Hand-over after the visit to a welding equipment supplier. They sell and repair sets for shipyards, and want a magnetic crawler welding carriage that lays both fillets of a deck stiffener in one pass, without a track. Today a welder goes down each side in turn. They expect to take 300 a year.

**The work.** Flat deck with upright stiffeners, dusty with primer and warm from earlier runs. The reference is an angle of 100 x 80 x 8 mm, its 80 mm flange pointing away from the carriage. Webs go up to 400 mm high. On the carriage's own side everything except torches, hoses and supply cord must stay within 270 mm of the web.

**The torches.** Two air-cooled 500 A MIG torches with 16 mm necks; allow 2 kg each with the hanging part of the hose. The open side needs work angles from 40 to 50 degrees; under the flange 40 is enough. Each wire needs at least 10 mm of fine setting each way, across and in height.

**Running.**
- Travel speed 150 to 850 mm/min.
- 24 V DC, 40 W at most; IP23.
- It stops by itself at the end of the web, and when blocked before it pushes with 300 N. One stop button ends travel and both arcs.

**Holding and handling.**
- It must stay on when the power fails.
- Welders hang lines above the far torch and pull at them: reckon 100 N straight down there, at full reach.
- Released, it may cling with no more than 150 N.
- One person carries it in one hand, torches fitted: under 14 kg.

**Service.** Their own workshop changes wheels and bearings, with hand tools.

**Our side.** We are a machining and sheet-metal shop. At this number we can't carry casting dies, and one fitter builds each carriage from start to finish.

## Design

**Which steel to hold on to**

The load that worries me is the welder pulling down above the far torch. That place lies beyond the stiffener, so the pull tries to roll the carriage over the web. The hold must also survive a power cut, which rules out a coil.

I can cling to the deck or to the web. A tractor on the deck needs one force to hold it down and another to keep it against the web. A magnet that pulls toward the web does both, so the carriage hangs on the web: four driven wheels on upright axles, and two small limit wheels that carry the weight on the deck. That also makes the body narrow and tall, which suits the 270 mm.

The reference web is only 100 high, so wheels and magnet go in the lower half of the body, with chain and motor above. The upper tyres end 98 above the deck. The two tyre rows are 58.6 apart, with the magnet nearly midway.

Five neodymium blocks on a 10 mm steel yoke stand 3.5 from the web. Three face it north, south, north; the two between them are poled across and turn the flux toward the web. I estimate 1250 N on an 8 mm web. About the upper tyre row that resists 1250 N x 30 mm = 37.5 N m. The lines get a ring on the far head. At full reach its middle is 238 from the line of the limit wheels, so 100 N gives 24 N m; weights and hoses bring it to about 29 N m. That is a margin of 1.3 on an estimated pull, so the pull gets measured first.

To release it, a crank of 7 mm throw turns 120 degrees and draws the pack back 7 x (1 + 0.5) = 10.5 mm. I expect 120 N to remain. The carrying handle turns the crank, and an index plunger locks it on and off, so it can't turn while someone carries it. The magnet can fling a handle that is let go, so a rubber buffer on the crank shaft lands on the back wall 23 degrees past the on position.

**Pushing it along**

Soft tyres under 1250 N may cost 5 %, about 60 N, and the hoses perhaps 40 N. At a wheel radius of 25 that is 2.5 N m. A 15 W, 3000 rpm motor with a 480:1 right-angle gear gives 0.048 N m x 480 x 0.4 = 9.2 N m, and 6.25 rpm x 157 mm = 982 mm/min. The gear holds the carriage at rest, so there is no brake.

Driving one axle would be simpler. But at a friction of 0.4 on dusty primer it would grip with only 250 N, hardly more than the 240 N at which I want the obstacle stop to act. Both axles driven give 500 N. One 04C chain of 46 links joins them over equal 15-tooth sprockets. An acetal shoe bends its outer strand by 8 degrees and takes up the slack. The gearmotor's hollow shaft sits on one axle, held from turning by a folded steel bracket.

The axles are C45, 12 mm. If the roll load puts the whole pull on the upper tyres, each takes 625 N, 14 mm from its upper bearing: 7.3 N m, or 43 MPa. The nearer pin hole, with 5.3 N m, sees about 65 MPa. Its notch roughly doubles that; C45 bears over 200 in rotating bending. The lower bearing is a 6201 and the upper a 6001, so the upper one passes through the lower seat. The tyres are silicone, for the warm web.

**Getting the far wire over the stiffener**

A post behind the body carries a folding arm over the web, and a drop bar brings the second torch down behind the flange. The arm's underside is 370 above the deck. That isn't enough for a 400 web, so the post draws out by 100, and the foot of the drop bar by the same amount, which keeps the wire at the deck. Post and arm are tubes sliding on milled bars; their thick 6 mm wall takes the clamp screws. Grooves in the bars keep the tubes from coming off.

Friction alone shouldn't hold a raised arm, so four pins lock the hinge every 45 degrees. With the arm drawn out, 100 N and the head's own weight put about 26 N m into the pocketed arm bar, some 54 MPa; 6061-T6 yields at about 240.

Each torch has two crossed screw slides on 8 mm rods, with 42 of travel and 1.25 mm a turn. Motors there would add mass and leads for a setting made once a run. Brass gibs take out the play. A swivel in an arc slot sets the work angle, and a phenolic sleeve keeps welding current out of the frame. Under the reference flange 40 degrees leaves about 18 mm between flange and neck; at 50 the neck would hit the flange.

An angle plate like the near one would meet the flange's edge after less than 4 toward the web, and a clamp knob after about 8 down. So the far plate is 7 shorter on that side, which leaves 10.8; its arc slot starts at 35 degrees, and a low M6 screw closes the far clamp. On the near side the stand-off's holes for the angle plate put the cross slide in mid-travel at 45 degrees, with 21 each way. At 40 the pivot moves out by 8.4, which leaves 12.6; with the holes 10 nearer the web it would be under 3.

**How it gets made**

At 300 a year the housing earns its own extrusion die: an open E of 6063, sawn and bored. The post and arm tubes are extruded too. Most other structural parts are milled 6061, held to flat outlines that need few set-ups. The control box is laser-cut and folded 1.5 mm sheet. Shafts are turned, and the tyres are pressed onto their hubs in a small mould. Motor, bearings, chain, magnets, rods, knobs and switches are bought.

Motor and sensor leads pass through the back wall and through grommets into the box. Panel leads have loops, so the panel can be plugged in before it is closed. Hoses arch away on each side, and the far trigger lead has a loop that pays out with the drop foot.

The fitter starts with the crank and axles in the bare housing, then chain, gearmotor and buffer, then magnet pack and covers. Handle, limit wheels, post, slides, arm and box follow, torches last. For service, the wheels are cross-pinned: with control box, covers, buffer arm, gearmotor, clip, chain and sprockets off, and pins and keys out, an axle slides out. The box has to go because it hides the screws of the gearmotor's bracket.

**Verdicts**

- Webs of 100 to 400: met. The strap under the raised arm is 469 above the deck.
- 270 mm on the near side: met; 237 to the knob at the end of its travel.
- Torches: met. The sleeves are bored 16; 2 kg, taken 250 from the swivel, puts 4.9 N m / 24 mm = 204 N on the arc bolt, and an M6 clamps with several kN.
- Work angles: met, with the slides bringing the wire back to the root. Both arc slots reach 85 degrees; the far one starts at 35, the near one below 0.
- Fine setting of 10 each way: met at nominal sizes. On the open side the slides have 21 each way at 45 degrees; at 40 and 50 the pivot moves by up to 9.1, and the shortest side keeps 11.9. Under the reference flange there are 10.8 toward the web and 11 down. A flange rolled 2 wide, as EN 10056-2 allows, leaves only 8.8, so the far plate must lose another 1.2 there; before the wire goes down by more than 1, the leg of the wheel at the drop foot has to be loosened and set higher.
- Speed: 982 mm/min at the top, met; steadiness at 150 to be tested.
- 24 V and 40 W: met; the motor is limited to 1.2 A, about 29 W, and the rest takes a few watts.
- IP23: to be tested. Close covers, gaskets and foam seals, but no shaft seals.
- Stop at the web's end, by two inductive sensors: to be tested.
- Obstacle stop: set at 240 N through the motor's current, but not yet safe under 300. The cut-out waits 0.1 s, and 1.2 A can push with 480 N meanwhile. The current limit must come down to 0.7 A, about 280 N; then to be tested.
- Stop button: met. It drops the relay that feeds the motor and both trigger relays.
- Hold without power: met. Hold with 100 N at full reach, and 150 N when released: both to be tested.
- Mass: 12.8 kg with torches, an estimate; to be weighed, and its balance in one hand tried. The crank's damper, not yet counted, must stay under 1.2 kg.
- Service with hand tools: met for the wheels; drawing the bearings out of their press seats is to be tested.
- 300 a year without casting dies: met. Cost: not costed.

Some weak spots stay open. Along the seam only its own weight keeps the carriage on its limit wheels; the axles stand upright, so the tyres don't steer it down. I put the torch-end wheel 80 out to help, yet I estimate that 44 N of hose drag still lifts the leading one, and I reckon with 40. So the buyer must agree to lead the hoses; he is still to be asked. Leaning the axles would steer the carriage down while it welds, but up on the way back. The far wire runs only 11 mm behind the trailing axle's centre, on the other side of the web; tyre temperature needs a trial. The near wire follows 149 behind the far one. When the leading sensor finds the web's end, about 127 mm of far fillet and 276 mm of near fillet remain for hand welding; whether the yards can live with that is still to be asked. At full reach the knob of the far cross slide is 365 from the limit wheels' line; 100 N there, instead of on the ring, would with the weights exceed the magnet's 37.5 N m. So a small wheel at the drop foot, 1 off the deck, catches the head as it dips; 259 from that line, it stands beyond the ring and cuts the knob's arm to 106. It needs resetting with the wire's height: two screws hold its leg, in a slot that gives 12 up and 12 down. And a hand should stay on the grip while the plunger is pulled. A one-way damper on the crank shaft must slow a handle that slips. That need is still missed: the damper's torque has to be worked out, and room found for it, as the gearbox stands 13 from the shaft's middle and the back wall 18.

The damper, the lower current limit and the shorter far plate aren't in the model that follows. They hold up the release, and so do two tests: a pull at ring and knob, and a handle let go.

design.py (build123d, millimetres) builds the pieces and their assembly, and ends with product, the parts list, where each made piece names the folder of its shop programs. Part 1 of 4:

FILE: design.py
"""Side-clinging magnetic welding carriage with two torches.

x runs across the stiffener from the near face of its web, y along the seam, z up from the deck.
"""
from functools import cache
from math import cos, degrees, pi, radians, sin, sqrt, tan

from build123d import *


# ---- Standards: ISO metric threads, clearance holes and heads
PITCH = {3: 0.5, 4: 0.7, 5: 0.8, 6: 1.0, 8: 1.25}
CLEARANCE = {3: 3.4, 4: 4.5, 5: 5.5, 6: 6.6, 8: 9.0}
CAP_HEAD = {3: 5.5, 4: 7.0, 5: 8.5, 6: 10.0}
COUNTERBORE = {3: 6.0, 4: 7.5, 5: 9.0}
HEX_KEY = {3: 2.5, 4: 3.0, 5: 4.0, 6: 5.0}
SMALL_KEY = {3: 2.0, 4: 2.5, 5: 3.0, 6: 4.0}
WASHER = {5: (5.3, 10, 1.0), 6: (6.4, 12, 1.6), 8: (8.4, 16, 1.6)}
CLINCH = {3: (4.2, 6.3, 1.5), 4: (5.4, 7.9, 2.0)}  # shank, body and height of a self-clinching nut
LEAD_IN = 0.5
CORNER_R = 3.2
DOWEL_GRIP = 0.02  # a pin's hole is reamed this much under size where it is pressed in, and over where it slides

# ---- The work: a deck stiffener, angle 100 x 80 x 8
WEB_H, FLANGE_W, WEB_T = 100, 80, 8
STIFFENER_Y = (-480, 480)

# ---- Drive housing; its sizes count from its back face (x) and its underside (z)
BODY_X, BODY_Z = -88, 12
HOUSING_W, HOUSING_L, HOUSING_H = 76, 150, 188
BACK_T, WALL_T, ROOT_R = 6, 10, 2
DECK_Z, TONGUE = 88, 6
END_T, FACE_T = 6, 10
FACE_RIM, FACE_SKIN = 4, 1.5
FACE_RELIEF, RELIEF_TOP, WINDOW_PLAY, WINDOW_R = 1, 100, 1, 2.7  # the lower half of the face stands back from the spatter on the web
NOTCH_Y, NOTCH_D, NOTCH_DEPTH = 58, 6, 1
END_GROOVE_X, END_GROOVE_Z, END_GROOVE = 4.5, (8, 150), (3, 1)
HALF_L = HOUSING_L / 2
END_Y = HALF_L + END_T
TONGUE_X, FACE_X = HOUSING_W + TONGUE, HOUSING_W + FACE_T
LOW_Z, MID_Z, TOP_Z = WALL_T / 2, DECK_Z + WALL_T / 2, HOUSING_H - WALL_T / 2
END_SCREWS = [(x, z) for x in (20, 69) for z in (LOW_Z, TOP_Z)]
FACE_SCREWS = [(y, z) for y in (-20, 20) for z in (LOW_Z, MID_Z)]
RIM_SCREWS = [(y, TOP_Z) for y in (-48, 48)]
CARRIER_SCREWS = [(8, TOP_Z), (8, MID_Z), (24, MID_Z)]
COVER_T, COVER_X, COVER_L, COVER_HOLE = 1.5, (8, 80), 136, 20
COVER_SCREWS = [(x, side * y) for x, y in ((36, 58), (73, 29)) for side in (-1, 1)]
FACE_POCKETS = [(103, 128, CORNER_R), (133, 168, 6.5)]  # from, to and corner radius; the lower one gives the chain room
BLANKING_X = 70  # a low screw, which the handle passes over, blanks this M6 hole
LIGHTENING_D = 21
LIGHTENING = [(55, 0), *[(x, side * y) for x, y in ((22, 30), (19, 55)) for side in (-1, 1)]]
END_POCKET_X, END_POCKETS, END_SKIN = (10, 69), [(13, 77), (123, 175)], 2.5
GROMMETS, GROMMET_HOLE, GROMMET_ROOM = [(29, 128), (-46, 28)], 12, 18
GROMMET_LEADS = {"motor": (0, 0, 0, 3.5), "rear sensor": (1, -2, 0, 3), "front sensor": (1, 2, 0, 3)}  # grommet, y, z and d
SENSOR_Y, SENSOR_L, SENSOR_M, SENSOR_PITCH, SPANNER_ROOM = 67, 40, 12, 1, 25  # inductive, M12 x 1, for flush mounting

# ---- Travel drive
CHAIN_PITCH, AXLE_TEETH, CHAIN_LINKS = 6.35, 15, 46  # chain 04C
ROLLER_D, LINK_H, TOOTH_T, SPROCKET_L, SPROCKET_HUB = 3.3, 5.8, 2.8, 12, 22
AXLE_PITCH_R = CHAIN_PITCH / 2 / sin(pi / AXLE_TEETH)
WHEEL_D, RIM_D, TYRE_W, TYRE_Z = 50, 40, 16, 1.5
HUB_D, HUB_BORE, HUB_PLAY, SHOULDER_D = 20, 12.03, 0.4, 17.5
AXLE_D, AXLE_L, DRIVE_AXLE_L, AXLE_HEAD = 12, 114.5, 131, (16, 2)
AXLE_X, AXLE_Y = -BODY_X - WHEEL_D / 2, 49
BEARING_D, BEARING_W, BEARING_LIP, BEARING_SEAT = 28, 8, 23, 27.98  # 6001-2Z, in N7
LOW_BEARING_D, LOW_BEARING_W, LOW_BEARING_SEAT = 32, 10, 31.98  # 6201-2Z, in N7; the upper bearing passes freely through its seat
HUB_L = (DECK_Z - LOW_BEARING_W - HUB_PLAY) / 2
HUB_PIN_D, HUB_PIN_Z = 4, 30  # spring pins ISO 8752; with them and the key out, an axle slides out of its bearings
KEY_W, KEY_L, DRIVE_KEY_L, KEY_SEAT, KEYWAY_TO = 4, 10, 28, 2.5, 7.8  # DIN 6885
SPACER_L = 3
SPROCKET_Z = DECK_Z + BEARING_W + SPACER_L
KEY_Z, CHAIN_Z = SPROCKET_Z + 1, SPROCKET_Z + SPROCKET_L - TOOTH_T / 2
CLIP_Z, CLIP_GROOVE, CLIP_T = SPROCKET_Z + SPROCKET_L + 0.3, 9, 1.1  # DIN 6799
CHAIN_LEAN, SHOE_R = 8, 60  # the shoe bends the outer strand in by this angle, which takes all slack out of a new chain
SHOE_LIP, SHOE_W, SHOE_BASE = (6, 28, 15.5), 52, (20, 8.5)
SHOE_SCREW_Y, SHOE_SCREW_Z, SHOE_SCREW_L, SHOE_SEAT_X = 20, 4.5, 60, 61  # 7 more of these screws takes up 1 % of wear
SHOE_X = AXLE_X + (AXLE_PITCH_R + SHOE_R + LINK_H / 2 - AXLE_Y * sin(radians(CHAIN_LEAN))) / cos(radians(CHAIN_LEAN)) - SHOE_R
GEARBOX, GEARBOX_H, GEARBOX_AT, GEARBOX_HOLES = 60, 42, (51, -43), 49.5  # 60 mm frame
MOTOR_D, MOTOR_L, MOTOR_X, MOTOR_Z, HOLLOW_D = 42, 66, 53, 115, 20
BRACKET_W, BRACKET_H, BRACKET_T, BRACKET_SLOT = 28, 34, 2, 2
BRACKET_SCREWS = [(GEARBOX_AT[1] + y, 140) for y in (-15, 15)]
MOTOR_WATTS, MOTOR_RPM, GEAR_RATIO, GEAR_EFFICIENCY = 15, 3000, 480, 0.4

# ---- Magnet pack and its crank
MAGNET_Z, MAGNET_GAP = 48, 3.5  # the tyres give 0.6 of the gap
MAGNET_W, MAGNET_T, MAGNET_H, CROSS_MAGNET_H, MIDDLE_MAGNET_H = 45, 20, 15, 10, 20
MAGNET_PULL = 1250  # newtons, worked out for a web of 8 mm; 120 when drawn back
YOKE_T, YOKE_H = 10, 2 * (MAGNET_H + CROSS_MAGNET_H) + MIDDLE_MAGNET_H
CAP_T, CAP_SCREW_Y = 0.5, 10
YOKE_X = -BODY_X - MAGNET_GAP - MAGNET_T - YOKE_T
CRANK_X, THROW, CRANK_HOLE, CRANK_FLOAT = 24, 7, 31, 0.3
MAGNET_OFF = -120  # of the handle; the carriage then hangs with the grip's open end down, and the hand slides toward the leg
BUFFER_LANDS, MAGNET_OVERRUN = 23, 35  # past dead centre: a rubber buffer catches a handle that is let go, and gives this far to a hand
MAGNET_STROKE = THROW * (1 - cos(radians(MAGNET_OFF)))
CRANK_D, CRANK_HEAD_D, CRANK_SHOULDER_D, CRANK_JOURNAL_D, CRANK_JOURNAL_L = 11.95, 26, 19, 15, 23
CRANK_BEARING_W = 7  # 6902-2RS, in a seat like those of the upper axle bearings
CAM_D, CAM_W, CAM_PLAY = 16, 11, 0.6  # track roller KR 16
CAM_FLANGE, STUD_M, STUD_L, STUD_SHANK = (11, 0.6), 6, 16, 8
FOLLOWER_L, FOLLOWER_W, FOLLOWER_H = YOKE_X - MAGNET_STROKE - BACK_T, 77, 16
FOLLOWER_SCREW_Y, FOLLOWER_GRIP = 18.5, 33.5
MAGNET_ROD_D, MAGNET_ROD_L, MAGNET_ROD_Y = 8, 40, 32  # shoulder screws ISO 7379
MAGNET_ROD_HEAD, MAGNET_ROD_THREAD, SPOT_FACE = (13, 5.5), (6, 11), (12, 0.5)
MAGNET_ROD_X = BACK_T - SPOT_FACE[1]
BUSH_BORE, BUSH_SEAT, BUSH_FLANGE = 12, 16, (20, 4)
CRANK_Z = MAGNET_Z + FOLLOWER_H / 2 + 0.5
CRANK_BEARING_Z = DECK_Z + BEARING_W - CRANK_BEARING_W
BUFFER_D, BUFFER_L, BUFFER_M, BUFFER_STUD = 16, 20, 5, 12
BUFFER_Y, BUFFER_Z = 25, 167  # its arm sweeps over the gearbox
BUFFER_ARM_W, BUFFER_ARM_T, BUFFER_HUB_Y, BUFFER_FORK, BUFFER_PIN_D = 20, 16, 12, 12.2, 4  # spring pin ISO 8752

# ---- Carrying handle, which turns the crank; its leg stands away from the post when the magnet is on
HANDLE_W, HANDLE_BAR_T, HANDLE_BAR_Y, HANDLE_PIN_D = 20, 10, (-65, 60), 4
LEG_T, REBATE, LEG_RECESS = 14, 2, (14, 2, (11, 35))
GRIP_L, GRIP_H, GRIP_R, HAND_ROOM = 78, 15, 3, 38
LEG_H = REBATE + HAND_ROOM + GRIP_H
HANDLE_Z = HOUSING_H + BUSH_FLANGE[1]
INDEX_Y, INDEX_D, INDEX_STROKE, INDEX_HOLE = 34, 5, 8, (5.1, 6)  # between its holes the pin rides on the housing, inside the blanking screw
PLUNGER_M, PLUNGER_PITCH, PLUNGER_HEX, PLUNGER_KNOB = 10, 1, (12, 5), (18, 14)
CRANK_L = HANDLE_Z + HANDLE_BAR_T - CRANK_Z
CRANK_HEAD_L = CRANK_BEARING_Z - CRANK_FLOAT - CRANK_Z

# ---- Limit wheels
GUIDE_X, GUIDE_Z = 56, 100
GUIDE_BLOCK, GUIDE_SCREWS = (34, 23, 44), [(x, z) for x in (-12, 12) for z in (-16, 16)]
GUIDE_BAR, GUIDE_PLAY, GUIDE_L, GUIDE_RISES = 15, 0.3, 152, (47.5, 47.7)
LIMIT_D, LIMIT_W, LIMIT_PIN, LIMIT_OUT = 28, 8, 6, 17
OUTRIGGER, OUTRIGGER_Z = 80, (7, 22)  # the front wheel runs under the torches, whose hoses would else lift the rear one
FORK_W, FORK_R, FORK_H = 9, 9, 20

# ---- Control box; its sizes count from the housing's back face and the box's underside
BOX_Z, BOX_W, BOX_L, BOX_H, BOX_TOP, BOX_KNEE = 24, 49, 132, 153, 28, 97
SHEET_T, BEND_R, BOX_GAP = 1.5, 1.5, 0.2
TRAY_Y = BOX_L / 2 - 0.5
SEAL_W, SEAL_T, SEAL_GAP = 6, 4.5, 3  # foam between panel and tray, squeezed by a third
TAB_W, TAB_Z = 15.5, (SHEET_T + SEAL_GAP, 95)
PANEL_SCREWS = [(y, z) for y in (-56, 56) for z in (20, 80)]
TRAY_SCREWS = [(-50, 140), (50, 140), (-15, 12), (33, 12)]
SOCKET_X, SUPPLY_Z, TRIGGER_Z, FUSE_Z = -25, 23, 58, 86
SOCKET_HOLE, SOCKET_FLANGE, SOCKET_CIRCLE, FITTING_M = 16, 30, 23, 12  # GX16 flange socket
NUT_RING_T, STANDOFF_D = 4, 4.2
GASKET_T, GASKET_GAP, FUSE_FLANGE = 1, 0.8, 18  # flat rubber under each fitting, squeezed by a fifth
BOARD_W, BOARD_H, BOARD_T, BOARD_AT, BOARD_OFF = 84, 88, 1.6, (7, 50), 10
BOARD_HOLES = [(x * (BOARD_W / 2 - 4), y * (BOARD_H / 2 - 4)) for x in (-1, 1) for y in (-1, 1)]
BOARD_PLUGS = {  # middle of each socket on the main board
    "supply": (35, -22), "trigger": (36, 2), "rear sensor": (9, -39), "front sensor": (-6, -39),
    "motor": (-22, 38), "stop": (26, 38), "panel": (4, 38), "display": (-37, 16)}
DISPLAY_W, DISPLAY_H, DISPLAY_HOLES = 36, 44, [(-13, -17), (13, 17)]
DISPLAY_PLUG = (-4, 14)
# Places on the sloping panel: along the seam, and down the slope from its middle
KNOB_AT, START_AT, STOP_AT = (-48, 0), (-20, -11), (-20, 12)
TOGGLES_AT, LAMP_AT = [(2, -11), (-1, 12), (17, 12)], (18, -11)
DISPLAY_AT, WINDOW = (44, 0), (24, 12)
POT_M, LAMP_M, SMALL_GASKET_D = 7, 8, 11
TRIMMER_AT, TRIMMER_HOLE = (-27, -25), 8  # crater time, on the main board

# ---- Slides; x runs from the knob end, z from the back
SLIDE_W, SLIDE_T, SLIDE_WALL, SLIDE_FLOOR = 62, 26, 8, 7
KNOB_PLATE_T, CHANNEL_L, FOOT_PLATE_T = 12, 94, 8
SPIGOT_L, SPIGOT_TOP = 5, 21.2
SLIDE_AXIS_Z, ROD_D, ROD_L, ROD_Y, ROD_BORE = 15.5, 8, 100, 14, 8.07  # the hard anodising closes the bores by 0.03
KNOB_PLATE_SCREWS = [(y, z) for y in (-27, 27) for z in (6, 20)]
FOOT_PLATE_SCREWS = [(y, 13) for y in (-27, 27)]
STATIONS, STATION_Y, SPARE_HOLES = (33, 57, 81), 10, [(17, -16), (97, -16)]  # M5
SADDLE, SLIDE_GAP, SADDLE_PLAY = 42, 16, 0.6
SADDLE_OFFSET = 18  # between a saddle's two tongues, so that every slide can trim its torch both ways
GIB_T, GIB_H, GIB_Z, GIB_SCREW_L, DOG = 1.5, 13, 14, 6, (2.5, 1.25)  # the short dog of ISO 4028 at its longest
LEAD_M, NUT_D, NUT_L, NUT_IN, COLLAR = 8, 12, 16, 8, (11, 2)
JOURNAL_D, PILOT_D, PILOT_L, KNOB_SEAT, KNOB_FLAT = 7.95, 5.95, 6, 16, 3.4
STAR_D, STAR_H, STAR_HUB, SET_SCREW_Z = 40, 15, (20, 15), 7
PLEATS, PLEAT_TOP, PLEAT_LEG, PLEAT_T = 14, 25.8, 4.2, 0.3
FOOT_X = KNOB_PLATE_T + CHANNEL_L
SADDLE_ENDS = (KNOB_PLATE_T + SPIGOT_L + SADDLE / 2, FOOT_X - SPIGOT_L - SADDLE / 2)
PAIR_Y = SLIDE_T + SLIDE_GAP / 2
CROSSING_AT = {"near lift": 77, "near cross": 59, "far lift": 69, "far cross": 41}  # the other slide's axis as set, from the knob end
SADDLE_AT = {name: at + {"near lift": -SADDLE_OFFSET, "far cross": SADDLE_OFFSET}.get(name, 0) for name, at in CROSSING_AT.items()}
NEAR_LIFT_X, NEAR_LIFT_TOP, FAR_LIFT_X, FAR_LIFT_TOP = -127, 175, 191, 424

# ---- Post
PLATE_T = 8
POST_X, ARM_Y = -76, 110
CARRIER_LOW, WING_LOW, CARRIER_RIGHT, UPRIGHT_X, CARRIER_TOP = 96, 110, -54, (-96, -72), 246
TUBE_W, POST_T, ARM_T, TUBE_R = 40, 30, 25, 1
TUBE_WALL, SCREW_WALL, TUBE_PLAY = 3, 6, 0.5  # the thick wall takes the clamp screws
BORE_OFF, BORE_R = (SCREW_WALL - TUBE_WALL) / 2, 0.4
BAR_W = TUBE_W - 2 * TUBE_WALL - TUBE_PLAY
POST_BAR_T, ARM_BAR_T = (size - TUBE_WALL - SCREW_WALL - TUBE_PLAY for size in (POST_T, ARM_T))
POST_BAR_X, ARM_BAR_TOP = BORE_OFF - POST_BAR_T / 2, ARM_BAR_T / 2 - BORE_OFF
FOOT_Z, POST_Z, POST_L, POST_LIFT = 112, 190, 183, 100
POST_SCREWS, POST_GRIP, POST_DOWEL, DOWEL_D = (12, 66), 33, 39, 5
TETHER_Z, TETHER_L = 39, 13  # M6 in the back of the post's foot, for the eye of a safety line
POCKET_W, POCKET_FLOOR = 24, 5  # in both inner bars
POST_CLAMPS, CLAMP_SCREW_L, GROOVE_W, GROOVE_DEPTH = (26, 48), 10, 6, 1.5
PLUG_H, LUG_T, LUG_SCREWS, SLIT = 27, 14, (7, 19), (2, 1.5, 56)
POST_BAR_L = POST_Z + POST_L - PLUG_H - 1 - FOOT_Z
ROOT_SCREWS_X, ROOT_SCREWS_Y = (7, 22), 11
POST_STRAP, ARM_STRAP, SLIDE_STRAP, STRAP_T = (97, 29), (72, 22), 16, 1

# ---- Arm; its sizes count from the hinge
HINGE_X, HINGE_R, HINGE_M = -7, 11, 8
HINGE_Z = POST_Z + POST_L + HINGE_R
ROOT_X = POST_X - POST_T / 2 - HINGE_X
KNUCKLE_W, ROOT_CHAMFER, LEAD_GROOVE = 14, 4, (-27, 8, 5)
SHOULDER_PLAY = 0.1  # between the root block's shoulders and the rounded ends of the fork
FORK_L, FORK_SLOT, ARM_BAR_L = 23, 13, 93
CHEEK_PLAY, CHEEK_DOWEL_X, DOWEL_L = 0.3, 18, 16
LOCK_R, LOCK_STEP, LOCK_PIN, LOCK_IN, LEVER_TURNS = 8, 45, (3, 8), 2.5, 2.5  # pins lock the arm at every 45 degrees
SPRING_D, SPRING_WIRE, SPRING_L, SPRING_FREE = 10.2, 0.8, 6, 14
HINGE_HEAD = (10, 2.5)
HINGE_SEAT, HINGE_JOURNAL = 8.03, 7.97
HINGE_BUSH, STOP_WASHER, LEVER_THREAD, STOP_THREAD = (10, 12), (12, 4.3, 1), 12, 7  # ISO 3547 and ISO 7093
HINGE_PIN_L = TUBE_W + WASHER[HINGE_M][2] + LEVER_THREAD + LEVER_TURNS * PITCH[HINGE_M]
ARM_Z = HINGE_R - ARM_T / 2
ARM_MOUTH, ARM_L, ARM_REACH, WING_X = 33, 133, 50, 13
ARM_PLUG_L, ARM_SCREWS, HEAD_DOWELS, HEAD_DOWEL = 39, (108.5, 120.5), (100, 129), (4, 12)
HEAD_PLATE_X, HEAD_PLATE_H = 96, 60
LEVER_L, LEVER_ANGLE = 60, 137

# ---- Torch holders; x along the neck, y square to it, z away from the angle plate
NEAR_WORK_ANGLE, FAR_WORK_ANGLE, PIVOT_FROM_ROOT = 45, 40, 142
ANGLE_PLATE_T, ANGLE_PLATE_X, ANGLE_PLATE_Y = 4, (-33, 48), (-35, 31)
FAR_PLATE_T, FAR_PLATE_X = 6, (-26, 50)  # for the groove that takes the drop foot; the short side leaves 10.8 to the reference flange
ARC_R, ARC_SPAN, FAR_ARC_SPAN, PIVOT_HOLE = 24, (175, 265), (215, 265), 6.3
MOUNT_X, MOUNT_SLOT, FAR_MOUNT, NEAR_MOUNT = 39, (-27, 24), (12.5, 23.5), (-10, 10)
SWIVEL_T, SWIVEL_R, SWIVEL_W, NECK_Z, LEAD_ANGLE = 8, 7, 24, 38, 10
CLAMP_L, CLAMP_Y, CLAMP_Z, CLAMP_SLIT, CLAMP_SCREW_Z = 22, (-24, 18), (-27, 18), 3, -20
SLEEVE_D, SLEEVE_FLANGE, NECK_D = 26, (30, 2), 16  # necks of 16; another sleeve takes 22
STANDOFF_T, STANDOFF_X, STANDOFF_H = 10, (-8, 32), 42

# ---- Drop bar and ring; from the middle of the far cross slide's back
DROP_BAR, DROP_OUT, DROP_TOP, DROP_L = 16, 60, 15, 309
DROP_WALL, DROP_PLAY, DROP_HEAD, DROP_SHANK = 2, 0.3, 68, 145  # the foot draws out of the bar as far as the post rises
CATCH_T, CATCH_GAP, CATCH_TOP, CATCH_SLOT, CATCH_SCREWS = 14, 1, 98, (42, 90), (8, 32)  # the leg of the wheel that catches a dipping head
FOOT_PROUD = 0.2  # the foot's head stands proud of the bar, so that the angle plate can be set higher
DROP_TUBE_L, DROP_BORE, FOOT_W = DROP_L - DROP_HEAD, DROP_BAR - 2 * DROP_WALL, DROP_BAR + 2 * FOOT_PROUD
DROP_CLAMPS = [DROP_SHANK - DROP_TUBE_L - z for z in (8, 28)]
TENON_W, TENON_H, TENON_PLAY, DROP_PLUG_L, DROP_GRIP = 8, 1.8, 0.05, 30, 14
DROP_BLOCK_W, DROP_BLOCK_H, DROP_SCREWS = 22, 24, (6, 18)
DROP_PLATE_X, DROP_PLATE_H = (-33, 31), 34
SHELF_W, SHELF_H, SHELF_L, SHELF_IN = 14, 16, 28, 8
THUMB_OUT, THUMB_D, THUMB_H, THUMB_THREAD, THUMB_COLLAR = 28, 18, 32, 28, (22, 3)
RING_D, RING_BORE, RING_H, RING_FLAT, RING_SCREWS = 60, 51, 16, 29.5, (4, 12)
STAY_W, STAY_T, STAY_FOOT, STAY_L, STAY_BEND = 14, 4, (-10, 11), 51, 40

# ---- Torches
NOZZLE_GAP, NOZZLE_L, NOZZLE_D = 18, 84, 22
NECK_L, NECK_R, NECK_BEND, NECK_TAIL = 172, 34, 50, 28
TORCH_ROWS = [(0, 11, 11), (9, 17, 16), (28, 20, 18), (52, 18, 17), (100, 17, 16), (145, 18, 17), (168, 16, 16)]
TRIGGER, FINGER_GROOVES = (31, 22, 8, 74), (98, 119, 140)
SHELL_SCREWS, SHELL_SEAM = [(12, 14), (-11, 32), (-5, 128)], 156
FAR_TORCH_ROLL, BOOT_D, HOSE_D = 41, 25, 19
NEAR_BOOT, FAR_BOOT = (2, 24, 112, 16), (46, 70, 83, 14)  # straight, radius, angle, tail

# ---- Turned outlines, as (radius, z)
AXLE_OUTLINES = {length: [(0, -AXLE_HEAD[1]), (AXLE_HEAD[0] / 2, -AXLE_HEAD[1]), (AXLE_HEAD[0] / 2, 0), (AXLE_D / 2, 0),
                          (AXLE_D / 2, length - 0.8), (AXLE_D / 2 - 0.8, length), (0, length)] for length in (AXLE_L, DRIVE_AXLE_L)}
HUB_OUTLINE = [(SHOULDER_D / 2, 0), (SHOULDER_D / 2, TYRE_Z), (RIM_D / 2, TYRE_Z), (RIM_D / 2, TYRE_Z + TYRE_W),
               (HUB_D / 2, TYRE_Z + TYRE_W), (HUB_D / 2, HUB_L - LEAD_IN), (HUB_D / 2 - LEAD_IN, HUB_L)]
CRANK_OUTLINE = [(0, 0), (CRANK_HEAD_D / 2, 0), (CRANK_HEAD_D / 2, CRANK_HEAD_L - 1), (CRANK_SHOULDER_D / 2, CRANK_HEAD_L - 1), (CRANK_SHOULDER_D / 2, CRANK_HEAD_L),
                 (CRANK_JOURNAL_D / 2, CRANK_HEAD_L), (CRANK_JOURNAL_D / 2, CRANK_HEAD_L + CRANK_JOURNAL_L), (CRANK_D / 2, CRANK_HEAD_L + CRANK_JOURNAL_L + 5),
                 (CRANK_D / 2, CRANK_L - 0.8), (CRANK_D / 2 - 0.8, CRANK_L), (0, CRANK_L)]
BUSH_OUTLINE = [(BUSH_FLANGE[0] / 2, -BUSH_FLANGE[1]), (BUSH_FLANGE[0] / 2, 0), (BUSH_SEAT / 2 + 0.025, 0),
                (BUSH_SEAT / 2 + 0.025, WALL_T - 1), (BUSH_SEAT / 2 - 0.3, WALL_T)]
CHEEK_T = (TUBE_W - KNUCKLE_W) / 2
HINGE_OUTLINE = [(0, 0), (HINGE_HEAD[0] / 2, 0), (HINGE_HEAD[0] / 2, HINGE_HEAD[1]), (HINGE_SEAT / 2, HINGE_HEAD[1]), (HINGE_SEAT / 2, CHEEK_T - 1),
                 (HINGE_JOURNAL / 2, CHEEK_T - 0.5), (HINGE_JOURNAL / 2, HINGE_PIN_L - 0.7), (HINGE_JOURNAL / 2 - 0.7, HINGE_PIN_L), (0, HINGE_PIN_L)]
NUT_OUTLINE = [(NUT_D / 2 + 0.025, 0), (NUT_D / 2 + 0.025, NUT_L - 1), (NUT_D / 2 - 0.3, NUT_L)]
COLLAR_Z = KNOB_PLATE_T + SPIGOT_L + 0.1
THREAD_Z = (COLLAR_Z + COLLAR[1], FOOT_X - SPIGOT_L - 0.5)
LEAD_OUTLINE = [(0, -KNOB_SEAT), (JOURNAL_D / 2 - LEAD_IN, -KNOB_SEAT), (JOURNAL_D / 2, LEAD_IN - KNOB_SEAT), (JOURNAL_D / 2, COLLAR_Z),
                (COLLAR[0] / 2, COLLAR_Z), (COLLAR[0] / 2, THREAD_Z[0]), (LEAD_M / 2, THREAD_Z[0]), (LEAD_M / 2, THREAD_Z[1] - 1),
                (PILOT_D / 2, THREAD_Z[1]), (PILOT_D / 2, THREAD_Z[1] + PILOT_L - LEAD_IN), (PILOT_D / 2 - LEAD_IN, THREAD_Z[1] + PILOT_L), (0, THREAD_Z[1] + PILOT_L)]
THUMB_OUTLINE = [(0, -THUMB_THREAD), (2.3, -THUMB_THREAD), (3, 0.7 - THUMB_THREAD), (3, 0), (THUMB_COLLAR[0] / 2, 0), (THUMB_COLLAR[0] / 2, THUMB_COLLAR[1]),
                 (THUMB_D / 2, THUMB_COLLAR[1]), (THUMB_D / 2, THUMB_H - 2), (THUMB_D / 2 - 2, THUMB_H), (0, THUMB_H)]
SLEEVE_OUTLINE = [(SLEEVE_D / 2 - LEAD_IN, -CLAMP_L), (SLEEVE_D / 2, LEAD_IN - CLAMP_L), (SLEEVE_D / 2, 0), (SLEEVE_FLANGE[0] / 2, 0),
                  (SLEEVE_FLANGE[0] / 2, SLEEVE_FLANGE[1])]
RING_OUTLINE = [(RING_D / 2, 0), (RING_D / 2, RING_H - LEAD_IN), (RING_D / 2 - LEAD_IN, RING_H)]

X, Y, Z = Vector(1, 0, 0), Vector(0, 1, 0), Vector(0, 0, 1)
STANDING = (Align.CENTER, Align.CENTER, Align.MIN)
CUT = Mode.SUBTRACT


# ======== Features, used inside BuildPart

def about(size, middle=0):
    return (middle - size / 2, middle + size / 2)


def aimed(point, way):
    return Plane(point, z_dir=way).location


def block(x, y, z, r=0, along=Axis.Z, mode=Mode.ADD):
    """A box between the given limits; r rounds its edges along one axis."""
    with BuildPart(mode=Mode.PRIVATE) as box:
        with Locations((min(x), min(y), min(z))):
            Box(*(abs(b - a) for a, b in (x, y, z)), align=Align.MIN)
        if r:
            fillet(box.edges().filter_by(along), r)
    add(box.part, mode=mode)


def boss(points, way, d, length, mode=Mode.ADD):
    with Locations(*[aimed(p, way) for p in points]):
        Cylinder(d / 2, length, align=STANDING, mode=mode)


def hole(points, way, d, depth, lead_in=0):
    boss(points, way, d, depth, CUT)
    if lead_in:
        with Locations(*[aimed(p, way) for p in points]):
            Cone(d / 2 + lead_in, d / 2, lead_in, align=STANDING, mode=CUT)


def tapped(points, way, m, engaged):
    """A blind thread, two pitches longer than its screw needs, in a hole two pitches deeper still."""
    hole(points, way, m, engaged + 2 * PITCH[m])
    hole(points, way, m - PITCH[m], engaged + 4 * PITCH[m])


def dowelled(points, way, d, depth):
    """A blind reamed hole with room for the reamer's lead."""
    hole(points, way, d, depth, 0.3)
    hole(points, way, round(d - 0.2, 1), depth + 1)


def counterbored(points, way, m, depth, sunk):
    hole(points, way, CLEARANCE[m], depth)
    hole(points, way, COUNTERBORE[m], sunk)


def countersunk(points, way, m, depth):
    hole(points, way, CLEARANCE[m], depth, (2.24 * m - CLEARANCE[m]) / 2)


def slot(start, end, way, width, depth):
    start, end = Vector(start), Vector(end)
    with BuildSketch(Plane((start + end) / 2, x_dir=end - start, z_dir=way)) as outline:
        SlotCenterToCenter((end - start).length, width)
    extrude(outline.sketch, depth, dir=way, mode=CUT)


def prism(plane, corners, length, mode=Mode.ADD):
    """An extruded polygon; a corner (u, v, r) is rounded."""
    with BuildSketch(plane) as outline:
        Polygon(*[c[:2] for c in corners], align=None)
        for u, v, r in (c for c in corners if len(c) == 3):
            fillet(outline.vertices().sort_by_distance((u, v, 0))[0], r)
    extrude(outline.sketch, length, dir=plane.z_dir, mode=mode)


def turned(outline):
    with BuildSketch(Plane.XZ) as half:
        Polygon(*outline, align=None)
    revolve(half.sketch, Axis.Z)


def bored(outline, d, lead_in=LEAD_IN):
    """Closes a turned outline with a through bore that is chamfered at both ends."""
    low, high = outline[0][1], outline[-1][1]
    return [*outline, (d / 2 + lead_in, high), (d / 2, high - lead_in), (d / 2, low + lead_in), (d / 2 + lead_in, low)]


def inset(line, t):
    """The polyline that runs t to the left of the given one."""
    ways = [(Vector(b) - Vector(a)).normalized() for a, b in zip(line, line[1:])]
    lefts = [Vector(-w.Y, w.X) for w in ways]
    moved = [Vector(p) + (a + b) * (t / (1 + a.dot(b))) for p, a, b in zip(line, [lefts[0], *lefts], [*lefts, lefts[-1]])]
    return [(p.X, p.Y) for p in moved]


def folded(line, t, r):
    """Section of a sheet whose outside follows the line, which turns left at every bend."""
    inner = inset(line, t)
    return [line[0], *[(*p, r + t) for p in line[1:-1]], line[-1], inner[-1], *[(*p, r) for p in inner[-2:0:-1]], inner[0]]


def tube(w, h, wall, r, length, plane=Plane.XY):
    with BuildSketch(plane) as section:
        RectangleRounded(w, h, r)
        if r > wall:
            RectangleRounded(w - 2 * wall, h - 2 * wall, r - wall, mode=CUT)
        else:
            Rectangle(w - 2 * wall, h - 2 * wall, mode=CUT)
    extrude(section.sketch, length)


def hexagon(plane, across, length, mode=Mode.ADD):
    with BuildSketch(plane) as outline:
        RegularPolygon(across / 2, 6, major_radius=False)
    extrude(outline.sketch, length, mode=mode)


def front(y):
    """The x-z plane at y, looking from the front: it extrudes toward -y."""
    return Plane.XZ.offset(-y)


# ======== Drive housing

HOUSING_SECTION = [(0, 0), (TONGUE_X, 0), (TONGUE_X, WALL_T), (BACK_T, WALL_T, ROOT_R), (BACK_T, DECK_Z, ROOT_R), (TONGUE_X, DECK_Z),
                   (TONGUE_X, DECK_Z + WALL_T), (BACK_T, DECK_Z + WALL_T, ROOT_R), (BACK_T, HOUSING_H - WALL_T, ROOT_R),
                   (HOUSING_W, HOUSING_H - WALL_T), (HOUSING_W, HOUSING_H), (0, HOUSING_H)]
AXLES = [(AXLE_X, -AXLE_Y), (AXLE_X, AXLE_Y)]
DECK_SEATS = [*AXLES, (CRANK_X, 0)]
HUBS_MEET = LOW_BEARING_W + HUB_L
SHOE_SCREWS = [(y, DECK_Z + WALL_T + SHOE_SCREW_Z) for y in about(2 * SHOE_SCREW_Y)]
INDEX_HOLES = [(CRANK_X - INDEX_Y * sin(radians(turn)), INDEX_Y * cos(radians(turn))) for turn in (0, MAGNET_OFF)]


def make_housing():
    """An extruded E: wheels and magnet below its deck, chain and motor above."""
    with BuildPart() as housing:
        prism(front(HALF_L), HOUSING_SECTION, HOUSING_L)
        hole([(x, y, 0) for x, y in AXLES], Z, LOW_BEARING_SEAT, WALL_T, LEAD_IN)
        hole([(CRANK_X, 0, 0)], Z, CRANK_HOLE, WALL_T, LEAD_IN)
        seats = [(x, y, DECK_Z) for x, y in DECK_SEATS]
        hole(seats, Z, BEARING_SEAT, BEARING_W, LEAD_IN)
        hole(seats, Z, BEARING_LIP, WALL_T)
        hole([(x, y, 0) for x, y in LIGHTENING], Z, LIGHTENING_D, WALL_T)
        hole([(x, y, 0) for x, y in COVER_SCREWS], Z, 4, WALL_T)
        hole([(CRANK_X, 0, HOUSING_H)], -Z, BUSH_SEAT, WALL_T, LEAD_IN)
        hole([(BLANKING_X, 0, HOUSING_H)], -Z, 6, WALL_T)
        hole([(x, y, HOUSING_H) for x, y in INDEX_HOLES], -Z, *INDEX_HOLE, 0.3)
        for side in (-1, 1):
            tapped([(x, side * HALF_L, z) for x, z in END_SCREWS], -side * Y, 4, 6)
        tapped([(x, HALF_L, z) for x, z in CARRIER_SCREWS], -Y, 5, 11)
        tapped([(TONGUE_X, y, z) for y, z in FACE_SCREWS], -X, 3, 7)
        tapped([(HOUSING_W, y, z) for y, z in RIM_SCREWS], -X, 3, 6)
        hole([(0, y, z) for y, z in GROMMETS], X, GROMMET_ROOM, BACK_T)
        hole([(0, y, z + BOX_Z - BODY_Z) for y, z in TRAY_SCREWS], X, 4, BACK_T)
        rods = [(BACK_T, y, MAGNET_Z) for y in about(2 * MAGNET_ROD_Y)]
        hole(rods, -X, MAGNET_ROD_THREAD[0], BACK_T)
        hole(rods, -X, *SPOT_FACE)
        counterbored([(0, y, z) for y, z in BRACKET_SCREWS], X, 4, BACK_T, 4)
        hole([(0, y, z) for y, z in SHOE_SCREWS], X, 4, BACK_T)
    return housing.part


def end_plate(side):
    block((0, HOUSING_W), (0, side * END_T), (0, HOUSING_H))
    for z in END_POCKETS:
        block(END_POCKET_X, (0, side * (END_T - END_SKIN)), z, 6.5, Axis.Y, CUT)
    counterbored([(x, side * END_T, z) for x, z in END_SCREWS], -side * Y, 4, END_T, 4)
    hole([(GUIDE_X + x, 0, GUIDE_Z + z) for x, z in GUIDE_SCREWS], side * Y, 4, END_T)


def make_rear_plate():
    with BuildPart() as plate:
        end_plate(-1)
    return plate.part


def make_front_plate():
    with BuildPart() as plate:
        end_plate(1)
        hole([(x, 0, z) for x, z in CARRIER_SCREWS], Y, CLEARANCE[5], END_T)
    return plate.part


def make_face_plate():
    """The side toward the web: a shallow tray over the housing's tongues, with windows for wheels and magnet."""
    with BuildPart() as plate:
        block((0, FACE_T), about(2 * END_Y), (0, HOUSING_H))
        block((-1, TONGUE), about(2 * (END_Y - FACE_RIM)), (-WALL_T, HOUSING_H - WALL_T), 2 * CORNER_R + 0.1, Axis.X, CUT)
        for low, high, r in FACE_POCKETS:
            block((0, FACE_T - FACE_SKIN), about(2 * AXLE_Y + 30), (low, high), r, Axis.X, CUT)
        block((FACE_T - FACE_RELIEF, FACE_T), about(2 * END_Y), (0, RELIEF_TOP), mode=CUT)
        block((0, FACE_T), about(MAGNET_W + 2 * WINDOW_PLAY), about(2 * (CAP_Z + WINDOW_PLAY), MAGNET_Z), WINDOW_R, Axis.X, CUT)
        for _, y in AXLES:
            for z in about(2 * HUB_L - 2 * TYRE_Z - TYRE_W, HUBS_MEET):
                block((0, FACE_T), about(36, y), about(TYRE_W + 2, z), CORNER_R, Axis.X, CUT)
        countersunk([(FACE_T - FACE_RELIEF, y, z) for y, z in FACE_SCREWS], -X, 3, FACE_T)
        countersunk([(FACE_T, y, z) for y, z in RIM_SCREWS], -X, 3, FACE_T)
        hole([(0, y, HOUSING_H + NOTCH_D / 2 - NOTCH_DEPTH) for y in about(2 * NOTCH_Y)], X, NOTCH_D, FACE_T)
        for side in (-1, 1):
            slot(*[(END_GROOVE_X, side * END_Y, z) for z in END_GROOVE_Z], -side * Y, *END_GROOVE)
        sensors = [(0, y, MAGNET_Z) for y in about(2 * SENSOR_Y)]
        hole(sensors, X, SENSOR_M, FACE_T)
        hole(sensors, X, SPANNER_ROOM, TONGUE)
    return plate.part


def make_bearing_cover():
    with BuildPart() as cover:
        block(COVER_X, about(COVER_L), (0, COVER_T), 4)
        hole([(x, y, 0) for x, y in AXLES], Z, COVER_HOLE, COVER_T)
        hole([(x, y, 0) for x, y in COVER_SCREWS], Z, CLEARANCE[4], COVER_T)
    return cover.part


# ======== Travel drive

AXLE_PINS = about(2 * (HUB_L - HUB_PIN_Z), HUBS_MEET)


def keyed_axle(length, key_length):
    turned(AXLE_OUTLINES[length])
    slot(*[(AXLE_D / 2, 0, KEY_Z + z) for z in (KEY_W / 2, key_length - KEY_W / 2)], -X, KEY_W, KEY_SEAT)
    hole([(AXLE_D / 2, 0, z) for z in AXLE_PINS], -X, HUB_PIN_D, AXLE_D)


def make_axle():
    with BuildPart() as axle:
        keyed_axle(AXLE_L, KEY_L)
        hole([(0, 0, CLIP_Z)], Z, AXLE_D + 1, CLIP_T + 0.05)
        boss([(0, 0, CLIP_Z)], Z, CLIP_GROOVE, CLIP_T + 0.05)
    return axle.part


def make_drive_axle():
    """One key takes its sprocket and the gearmotor's hollow shaft."""
    with BuildPart() as axle:
        keyed_axle(DRIVE_AXLE_L, DRIVE_KEY_L)
    return axle.part


def make_wheel_hub():
    with BuildPart() as hub:
        turned(bored(HUB_OUTLINE, HUB_BORE))
        hole([(HUB_D / 2, 0, HUB_PIN_Z)], -X, HUB_PIN_D, HUB_D)
    return hub.part


def make_tyre():
    with BuildPart() as tyre:
        Cylinder(WHEEL_D / 2, TYRE_W, align=STANDING)
        fillet(tyre.edges().filter_by(GeomType.CIRCLE), 1.5)
        hole([(0, 0, 0)], Z, RIM_D, TYRE_W)
    return tyre.part


def spacer_outline(d, length):
    return bored([(d / 2, 0), (d / 2, length)], AXLE_D + 0.1, 0.3)


def make_short_spacer():
    with BuildPart() as spacer:
        turned(spacer_outline(SHOULDER_D, SPACER_L))
    return spacer.part


GEARBOX_SCREWS = [(-GEARBOX_HOLES / 2, y) for y in about(GEARBOX_HOLES)]
OUTPUT_OFF = (AXLE_X - GEARBOX_AT[0], -AXLE_Y - GEARBOX_AT[1])
BRACKET_LINE, BRACKET_Z = [(0, BRACKET_H), (0, 0), (BRACKET_W, 0)], MOTOR_Z - BRACKET_T


def make_motor_bracket():
    """The torque arm: stiff along the back wall, it gives across it, so that the gearmotor follows its axle."""
    with BuildPart() as bracket:
        prism(front(GEARBOX / 2), folded(BRACKET_LINE, BRACKET_T, BRACKET_T), GEARBOX)
        for x, y in GEARBOX_SCREWS:
            slot(*[(u, y, 0) for u in about(BRACKET_SLOT, GEARBOX_AT[0] + x - BACK_T)], Z, CLEARANCE[4], BRACKET_T)
        hole([(0, y - GEARBOX_AT[1], z - BRACKET_Z) for y, z in BRACKET_SCREWS], X, CLINCH[4][0], BRACKET_T)
    return bracket.part


def make_chain_shoe():
    """Lies on the deck under the chain; two screws draw its lip against the outer strand, the slack one while it welds."""
    (lip_t, lip_w, lip_h), (bar_l, base_h), seat = SHOE_LIP, SHOE_BASE, SHOE_SEAT_X - SHOE_X
    bar, lip = SHOE_W / 2, lip_w / 2
    with BuildPart() as shoe:
        boss([(SHOE_R, 0, base_h)], Z, 2 * SHOE_R, lip_h - base_h)
        block((0, lip_t), about(lip_w), (0, lip_h), mode=Mode.INTERSECT)
        prism(Plane.XY, [(seat - bar_l, -bar, 2), (seat, -bar, 1), (seat, -lip, 1.6), (lip_t, -lip), (lip_t, lip), (seat, lip, 1.6), (seat, bar, 1), (seat - bar_l, bar, 2)], base_h)
        hole([(seat, y, SHOE_SCREW_Z) for y in about(2 * SHOE_SCREW_Y)], -X, CLEARANCE[4], bar_l)
    return shoe.part


# ======== Magnet and handle

CAP_SCREWS = [((YOKE_T / 2, y, side * YOKE_H / 2), side) for side in (-1, 1) for y in about(2 * CAP_SCREW_Y)]
CAP_X, CAP_Z = YOKE_T + MAGNET_T + CAP_T, YOKE_H / 2 + CAP_T
CAP_LINE = [(0, -CAP_Z), (CAP_X, -CAP_Z), (CAP_X, CAP_Z), (0, CAP_Z)]


def make_yoke():
    """Carries three magnets that face the web north, south, north; the two between them are poled across, and turn the flux toward the web."""
    with BuildPart() as yoke:
        block((0, YOKE_T), about(MAGNET_W), about(YOKE_H))
        hole([(0, y, 0) for y in about(2 * FOLLOWER_SCREW_Y)], X, 4, YOKE_T)
        for point, side in CAP_SCREWS:
            tapped([point], -side * Z, 3, 4.5)
    return yoke.part


def make_magnet_cap():
    with BuildPart() as cap:
        prism(front(MAGNET_W / 2), folded(CAP_LINE, CAP_T, CAP_T), MAGNET_W)
        for point, side in CAP_SCREWS:
            hole([point], side * Z, CLEARANCE[3], CAP_T)
    return cap.part


def make_follower():
    """With the magnet on, its ears rest on the heads of both rods; with the magnet off it meets the back wall. The roller reaches neither end of its slot."""
    roller_x, neck = CRANK_X + THROW - YOKE_X, MAGNET_ROD_X + MAGNET_ROD_L - YOKE_X
    ear, stem = FOLLOWER_W / 2, MAGNET_W / 2
    with BuildPart() as follower:
        prism(Plane.XY.offset(-FOLLOWER_H / 2), [(0, -stem), (0, stem), (neck, stem, CORNER_R), (neck, ear, 1), (-FOLLOWER_L, ear, 2),
                                                 (-FOLLOWER_L, -ear, 2), (neck, -ear, 1), (neck, -stem, CORNER_R)], FOLLOWER_H)
        slot(*[(roller_x, y, FOLLOWER_H / 2) for y in about(2 * THROW)], -Z, CAM_D + CAM_PLAY, FOLLOWER_H)
        hole([(-FOLLOWER_L, y, 0) for y in about(2 * MAGNET_ROD_Y)], X, MAGNET_ROD_D + 0.1, FOLLOWER_L, LEAD_IN)
        counterbored([(-FOLLOWER_L, y, 0) for y in about(2 * FOLLOWER_SCREW_Y)], X, 4, FOLLOWER_L, FOLLOWER_L - FOLLOWER_GRIP)
    return follower.part


BUFFER_SEAT_X = BACK_T + BUFFER_L - CRANK_X
BUFFER_PIN_WAY = X.rotate(Axis.Z, -BUFFER_LANDS)
BUFFER_PIN_AT = Z * (BUFFER_Z - CRANK_Z) - BUFFER_PIN_WAY * CRANK_D / 2


def make_crank_shaft():
    with BuildPart() as shaft:
        turned(CRANK_OUTLINE)
        tapped([(THROW, 0, 0)], Z, STUD_M, STUD_L)
        hole([(THROW, 0, 0)], Z, STUD_M + 0.1, STUD_SHANK)
        hole([(-CRANK_D / 2, 0, CRANK_L - HANDLE_BAR_T / 2)], X, HANDLE_PIN_D, CRANK_D)
        hole([BUFFER_PIN_AT], BUFFER_PIN_WAY, BUFFER_PIN_D, CRANK_D)
    return shaft.part


def make_buffer_arm():
    """Its buffer lands flat on the housing's back wall. The hub is forked, so that it goes onto the crank shaft from the side, after the gearmotor."""
    half, edge, seat = BUFFER_ARM_W / 2, BUFFER_ARM_T / 2, BUFFER_SEAT_X
    with BuildPart() as arm:
        prism(Plane.XY.offset(-edge), [(-half, -edge, 1), (half, -edge, 1), (half, BUFFER_Y + edge), (seat, BUFFER_Y + edge),
                                       (seat, BUFFER_HUB_Y, 4.5), (-half, BUFFER_HUB_Y, 2)], BUFFER_ARM_T)
        slot((0, 0, edge), (0, -edge, edge), -Z, BUFFER_FORK, BUFFER_ARM_T)
        fillet(arm.edges().filter_by(Axis.Z).sort_by_distance((0, -edge, 0))[:2], 1)
        hole([(-half, 0, 0)], X, BUFFER_PIN_D, BUFFER_ARM_W)
        hole([(seat, BUFFER_Y, 0)], X, BUFFER_M, half - seat)
    return arm.part


def make_crank_bush():
    """Packed with lithium grease, like the rods of the magnet and of the slides."""
    with BuildPart() as bush:
        turned(bored(BUSH_OUTLINE, BUSH_BORE))
    return bush.part

def make_handle_bar():
    """The leg sits in a rebate at one end; the plunger at the other locks it with the magnet on or off."""
    leg_y = HANDLE_BAR_Y[0]
    with BuildPart() as bar:
        prism(Plane.XY, [(-HANDLE_W / 2, leg_y), (HANDLE_W / 2, leg_y), (HANDLE_W / 2, HANDLE_BAR_Y[1], 8), (-HANDLE_W / 2, HANDLE_BAR_Y[1], 8)], HANDLE_BAR_T)
        block(about(HANDLE_W), (leg_y, leg_y + LEG_T), (HANDLE_BAR_T - REBATE, HANDLE_BAR_T), mode=CUT)
        hole([(0, 0, 0)], Z, BUSH_BORE, HANDLE_BAR_T, LEAD_IN)
        countersunk([(0, leg_y + LEG_T / 2, 0)], Z, 6, HANDLE_BAR_T)
        hole([(0, INDEX_Y, 0)], Z, PLUNGER_M, HANDLE_BAR_T)
        hole([(-HANDLE_W / 2, 0, HANDLE_BAR_T / 2)], X, HANDLE_PIN_D - DOWEL_GRIP, HANDLE_W)
    return bar.part


def make_handle_leg():
    """The grip sits in a rebate at its top; its origin is at the foot of its outer face."""
    half, (width, depth, heights) = HANDLE_W / 2, LEG_RECESS
    with BuildPart() as leg:
        prism(front(LEG_T), [(-half, 0), (half, 0), (half, LEG_H, GRIP_R), (-half, LEG_H, GRIP_R)], LEG_T)
        block(about(HANDLE_W), (LEG_T - REBATE, LEG_T), (LEG_H - GRIP_H, LEG_H), mode=CUT)
        block(about(width), (0, depth), heights, CORNER_R, Axis.Y, CUT)
        countersunk([(0, 0, LEG_H - GRIP_H / 2)], Y, 6, LEG_T)
        tapped([(0, LEG_T / 2, 0)], Z, 6, 12)
    return leg.part


def make_grip():
    """Open at its far end, so that a gloved hand slips under it."""
    with BuildPart() as grip:
        block(about(HANDLE_W), about(GRIP_H), (0, GRIP_L), GRIP_R)
        tapped([(0, 0, 0)], Z, 6, 13)
    return grip.part


# ======== Limit wheels

def make_guide_block():
    width, depth, height = GUIDE_BLOCK
    with BuildPart() as guide:
        block(about(width), (0, depth), about(height))
        block(about(GUIDE_BAR + GUIDE_PLAY), (0, GUIDE_BAR + GUIDE_PLAY), about(height), mode=CUT)
        counterbored([(x, depth, z) for x, z in GUIDE_SCREWS], -Y, 4, depth, 4)
        hole([(0, depth, 0)], -Y, 5, depth)
    return guide.part


def guide_arm(outline):
    """A square bar, cranked outward to a fork round the limit wheel."""
    prism(Plane.YZ.offset(-GUIDE_BAR / 2), outline, GUIDE_BAR)
    slot((0, FORK_R, -2 * FORK_R), (0, FORK_R, FORK_H - FORK_W / 2), -Y, FORK_W, FORK_R + LIMIT_OUT)
    hole([(GUIDE_BAR / 2, 0, 0)], -X, LIMIT_PIN - DOWEL_GRIP, GUIDE_BAR, 0.3)


def make_guide_arm():
    back, face = -LIMIT_OUT, GUIDE_BAR - LIMIT_OUT
    with BuildPart() as arm:
        guide_arm([(back, GUIDE_L), (back, FORK_R, 8), (1 - FORK_R, -FORK_R, 6), (FORK_R, -FORK_R, 8), (FORK_R, FORK_R, 8), (face, FORK_H + 8, 12), (face, GUIDE_L)])
    return arm.part


def make_long_guide_arm():
    back, face, (low, high) = -OUTRIGGER, GUIDE_BAR - OUTRIGGER, OUTRIGGER_Z
    with BuildPart() as arm:
        guide_arm([(back, GUIDE_L), (back, low, 8), (-LIMIT_OUT, low, 8.5), (1 - FORK_R, -FORK_R, 6), (FORK_R, -FORK_R, 8), (FORK_R, high, 3), (face, high, 8.5), (face, GUIDE_L)])
    return arm.part


# ======== Control box

PANEL_LINE = [(-BOX_GAP, BOX_H), (-BOX_TOP, BOX_H), (-BOX_W, BOX_KNEE), (-BOX_W, 0), (-BOX_GAP, 0)]
SLOPE = Plane((-(BOX_W + BOX_TOP) / 2, 0, (BOX_H + BOX_KNEE) / 2), x_dir=Y, z_dir=(BOX_KNEE - BOX_H, 0, BOX_W - BOX_TOP))
PANEL_HOLES = [(KNOB_AT, POT_M + 0.3), (LAMP_AT, LAMP_M + 0.2), *[(at, FITTING_M + 0.2) for at in (START_AT, STOP_AT, *TOGGLES_AT)]]
DISPLAY_POSTS = [(DISPLAY_AT[0] + x, DISPLAY_AT[1] + y) for x, y in DISPLAY_HOLES]
TAB_X = SHEET_T - BOX_W
TRAY_LINE = [(TAB_X, TAB_W - TRAY_Y), (TAB_X, -TRAY_Y), (0, -TRAY_Y), (0, TRAY_Y), (TAB_X, TRAY_Y), (TAB_X, TRAY_Y - TAB_W)]
_, WALL_TOP, WALL_KNEE, *_ = inset(PANEL_LINE, SHEET_T + SEAL_GAP)
WALL_EDGE = [(1, TAB_Z[0]), (1, WALL_TOP[1]), (*WALL_TOP, BEND_R), WALL_KNEE, (WALL_KNEE[0], TAB_Z[1]), (-BOX_W, TAB_Z[1]), (-BOX_W, TAB_Z[0])]
SOCKET_SCREWS = [(SOCKET_CIRCLE / 2 * cos(radians(a)), SOCKET_CIRCLE / 2 * sin(radians(a))) for a in (30, 150, 270)]
BOARD_POSTS = [(BOARD_AT[0] - x, BOARD_AT[1] + y) for x, y in BOARD_HOLES]
TRIMMER = (-BOX_W, BOARD_AT[0] - TRIMMER_AT[0], BOARD_AT[1] + TRIMMER_AT[1])
TRAY_GROMMETS = [(y, z + BODY_Z - BOX_Z) for y, z in GROMMETS]


def make_tray():
    """Back and both ends of the control box, with a tab on each end for the panel."""
    with BuildPart() as tray:
        prism(Plane.XY, folded(TRAY_LINE, SHEET_T, BEND_R), BOX_H)
        prism(front(BOX_L), WALL_EDGE, 2 * BOX_L, Mode.INTERSECT)
        hole([(0, y, z) for y, z in TRAY_SCREWS], -X, CLEARANCE[4], SHEET_T)
        hole([(0, y, z) for y, z in BOARD_POSTS], -X, STANDOFF_D, SHEET_T)
        hole([(0, y, z) for y, z in TRAY_GROMMETS], -X, GROMMET_HOLE, SHEET_T)
        hole([(0, y, MAGNET_Z + BODY_Z - BOX_Z) for y in about(2 * MAGNET_ROD_Y)], -X, MAGNET_ROD_THREAD[0] + 2, SHEET_T)
        hole([(0, y, z + BODY_Z - BOX_Z) for y, z in SHOE_SCREWS], -X, CLEARANCE[5], SHEET_T)
        hole([(TAB_X, y, z) for y, z in PANEL_SCREWS], X, CLINCH[3][0], SHEET_T)
        hole([(SOCKET_X, -TRAY_Y, FUSE_Z)], Y, FITTING_M + 0.2, SHEET_T)
        for z in (SUPPLY_Z, TRIGGER_Z):
            hole([(SOCKET_X, -TRAY_Y, z)], Y, SOCKET_HOLE, SHEET_T)
            hole([(SOCKET_X + u, -TRAY_Y, z + v) for u, v in SOCKET_SCREWS], Y, CLEARANCE[3], SHEET_T)
    return tray.part


def make_panel():
    with BuildPart() as panel:
        prism(front(BOX_L / 2), folded(PANEL_LINE, SHEET_T, BEND_R), BOX_L)
        for at, d in PANEL_HOLES + [(at, STANDOFF_D) for at in DISPLAY_POSTS]:
            hole([SLOPE.from_local_coords(at)], -SLOPE.z_dir, d, SHEET_T)
        with BuildSketch(SLOPE):
            with Locations(DISPLAY_AT):
                RectangleRounded(*WINDOW, 1)
        extrude(amount=-SHEET_T, mode=CUT)
        hole([(-BOX_W, y, z) for y, z in PANEL_SCREWS], X, CLEARANCE[3], SHEET_T)
        hole([TRIMMER], X, TRIMMER_HOLE, SHEET_T)
    return panel.part


def make_nut_ring():
    """Takes a socket's screws behind the tray's thin wall."""
    with BuildPart() as ring:
        Cylinder(SOCKET_FLANGE / 2, NUT_RING_T, align=STANDING)
        Hole(SOCKET_HOLE / 2 + 0.1)
        hole([(u, v, 0) for u, v in SOCKET_SCREWS], Z, 3, NUT_RING_T)
    return ring.part


def bare_board(width, height, holes):
    block(about(width), about(height), (0, BOARD_T))
    hole([(x, y, 0) for x, y in holes], Z, 3.2, BOARD_T)


def make_main_board():
    with BuildPart() as board:
        bare_board(BOARD_W, BOARD_H, BOARD_HOLES)
    return board.part


def make_display_board():
    with BuildPart() as board:
        bare_board(DISPLAY_W, DISPLAY_H, DISPLAY_HOLES)
    return board.part


# ======== Slides

WINDOW_W = SLIDE_W - 2 * SLIDE_WALL
ROD_SEAT = (ROD_L - CHANNEL_L) / 2 + SPIGOT_L + 0.3
NUT_MOUTHS = [(Vector(0, SLIDE_AXIS_Z - PAIR_Y, SADDLE_OFFSET - SADDLE / 2), Z), (Vector(-SADDLE / 2, PAIR_Y - SLIDE_AXIS_Z, 0), X)]


def make_slide_channel():
    mounts = [(x, y) for x in STATIONS for y in about(2 * STATION_Y)] + SPARE_HOLES
    with BuildPart() as channel:
        block((0, CHANNEL_L), about(SLIDE_W), (0, SLIDE_T))
        block((0, CHANNEL_L), about(WINDOW_W), (SLIDE_FLOOR, SLIDE_T), mode=CUT)
        hole([(x - KNOB_PLATE_T, y, 0) for x, y in mounts], Z, 5, SLIDE_FLOOR)
        hole([(x - KNOB_PLATE_T, SLIDE_W / 2, GIB_Z) for x in STATIONS], -Y, 4, SLIDE_WALL)
        tapped([(0, y, z) for y, z in KNOB_PLATE_SCREWS], X, 3, 7)
        tapped([(CHANNEL_L, y, z) for y, z in FOOT_PLATE_SCREWS], -X, 3, 8)
    return channel.part


def slide_end(inward, thickness):
    """An end plate with a spigot that enters the channel, seats both rods and stops the saddle."""
    block((0, -inward * thickness), about(SLIDE_W), (0, SLIDE_T))
    block((0, inward * SPIGOT_L), about(WINDOW_W - 0.1), (SLIDE_FLOOR + 0.05, SPIGOT_TOP), 1.5, Axis.X)
    hole([(inward * SPIGOT_L, y, SLIDE_AXIS_Z) for y in about(2 * ROD_Y)], -inward * X, ROD_D, ROD_SEAT, 0.3)


def make_knob_plate():
    with BuildPart() as plate:
        slide_end(1, KNOB_PLATE_T)
        counterbored([(-KNOB_PLATE_T, y, z) for y, z in KNOB_PLATE_SCREWS], X, 3, KNOB_PLATE_T, 3)
        hole([(SPIGOT_L, 0, SLIDE_AXIS_Z)], -X, LEAD_M, KNOB_PLATE_T + SPIGOT_L, 0.3)
    return plate.part


def make_foot_plate():
    with BuildPart() as plate:
        slide_end(-1, FOOT_PLATE_T)
        hole([(0, y, z) for y, z in FOOT_PLATE_SCREWS], X, CLEARANCE[3], FOOT_PLATE_T)
        dowelled([(-SPIGOT_L, 0, SLIDE_AXIS_Z)], X, 6, PILOT_L + 0.5)
    return plate.part
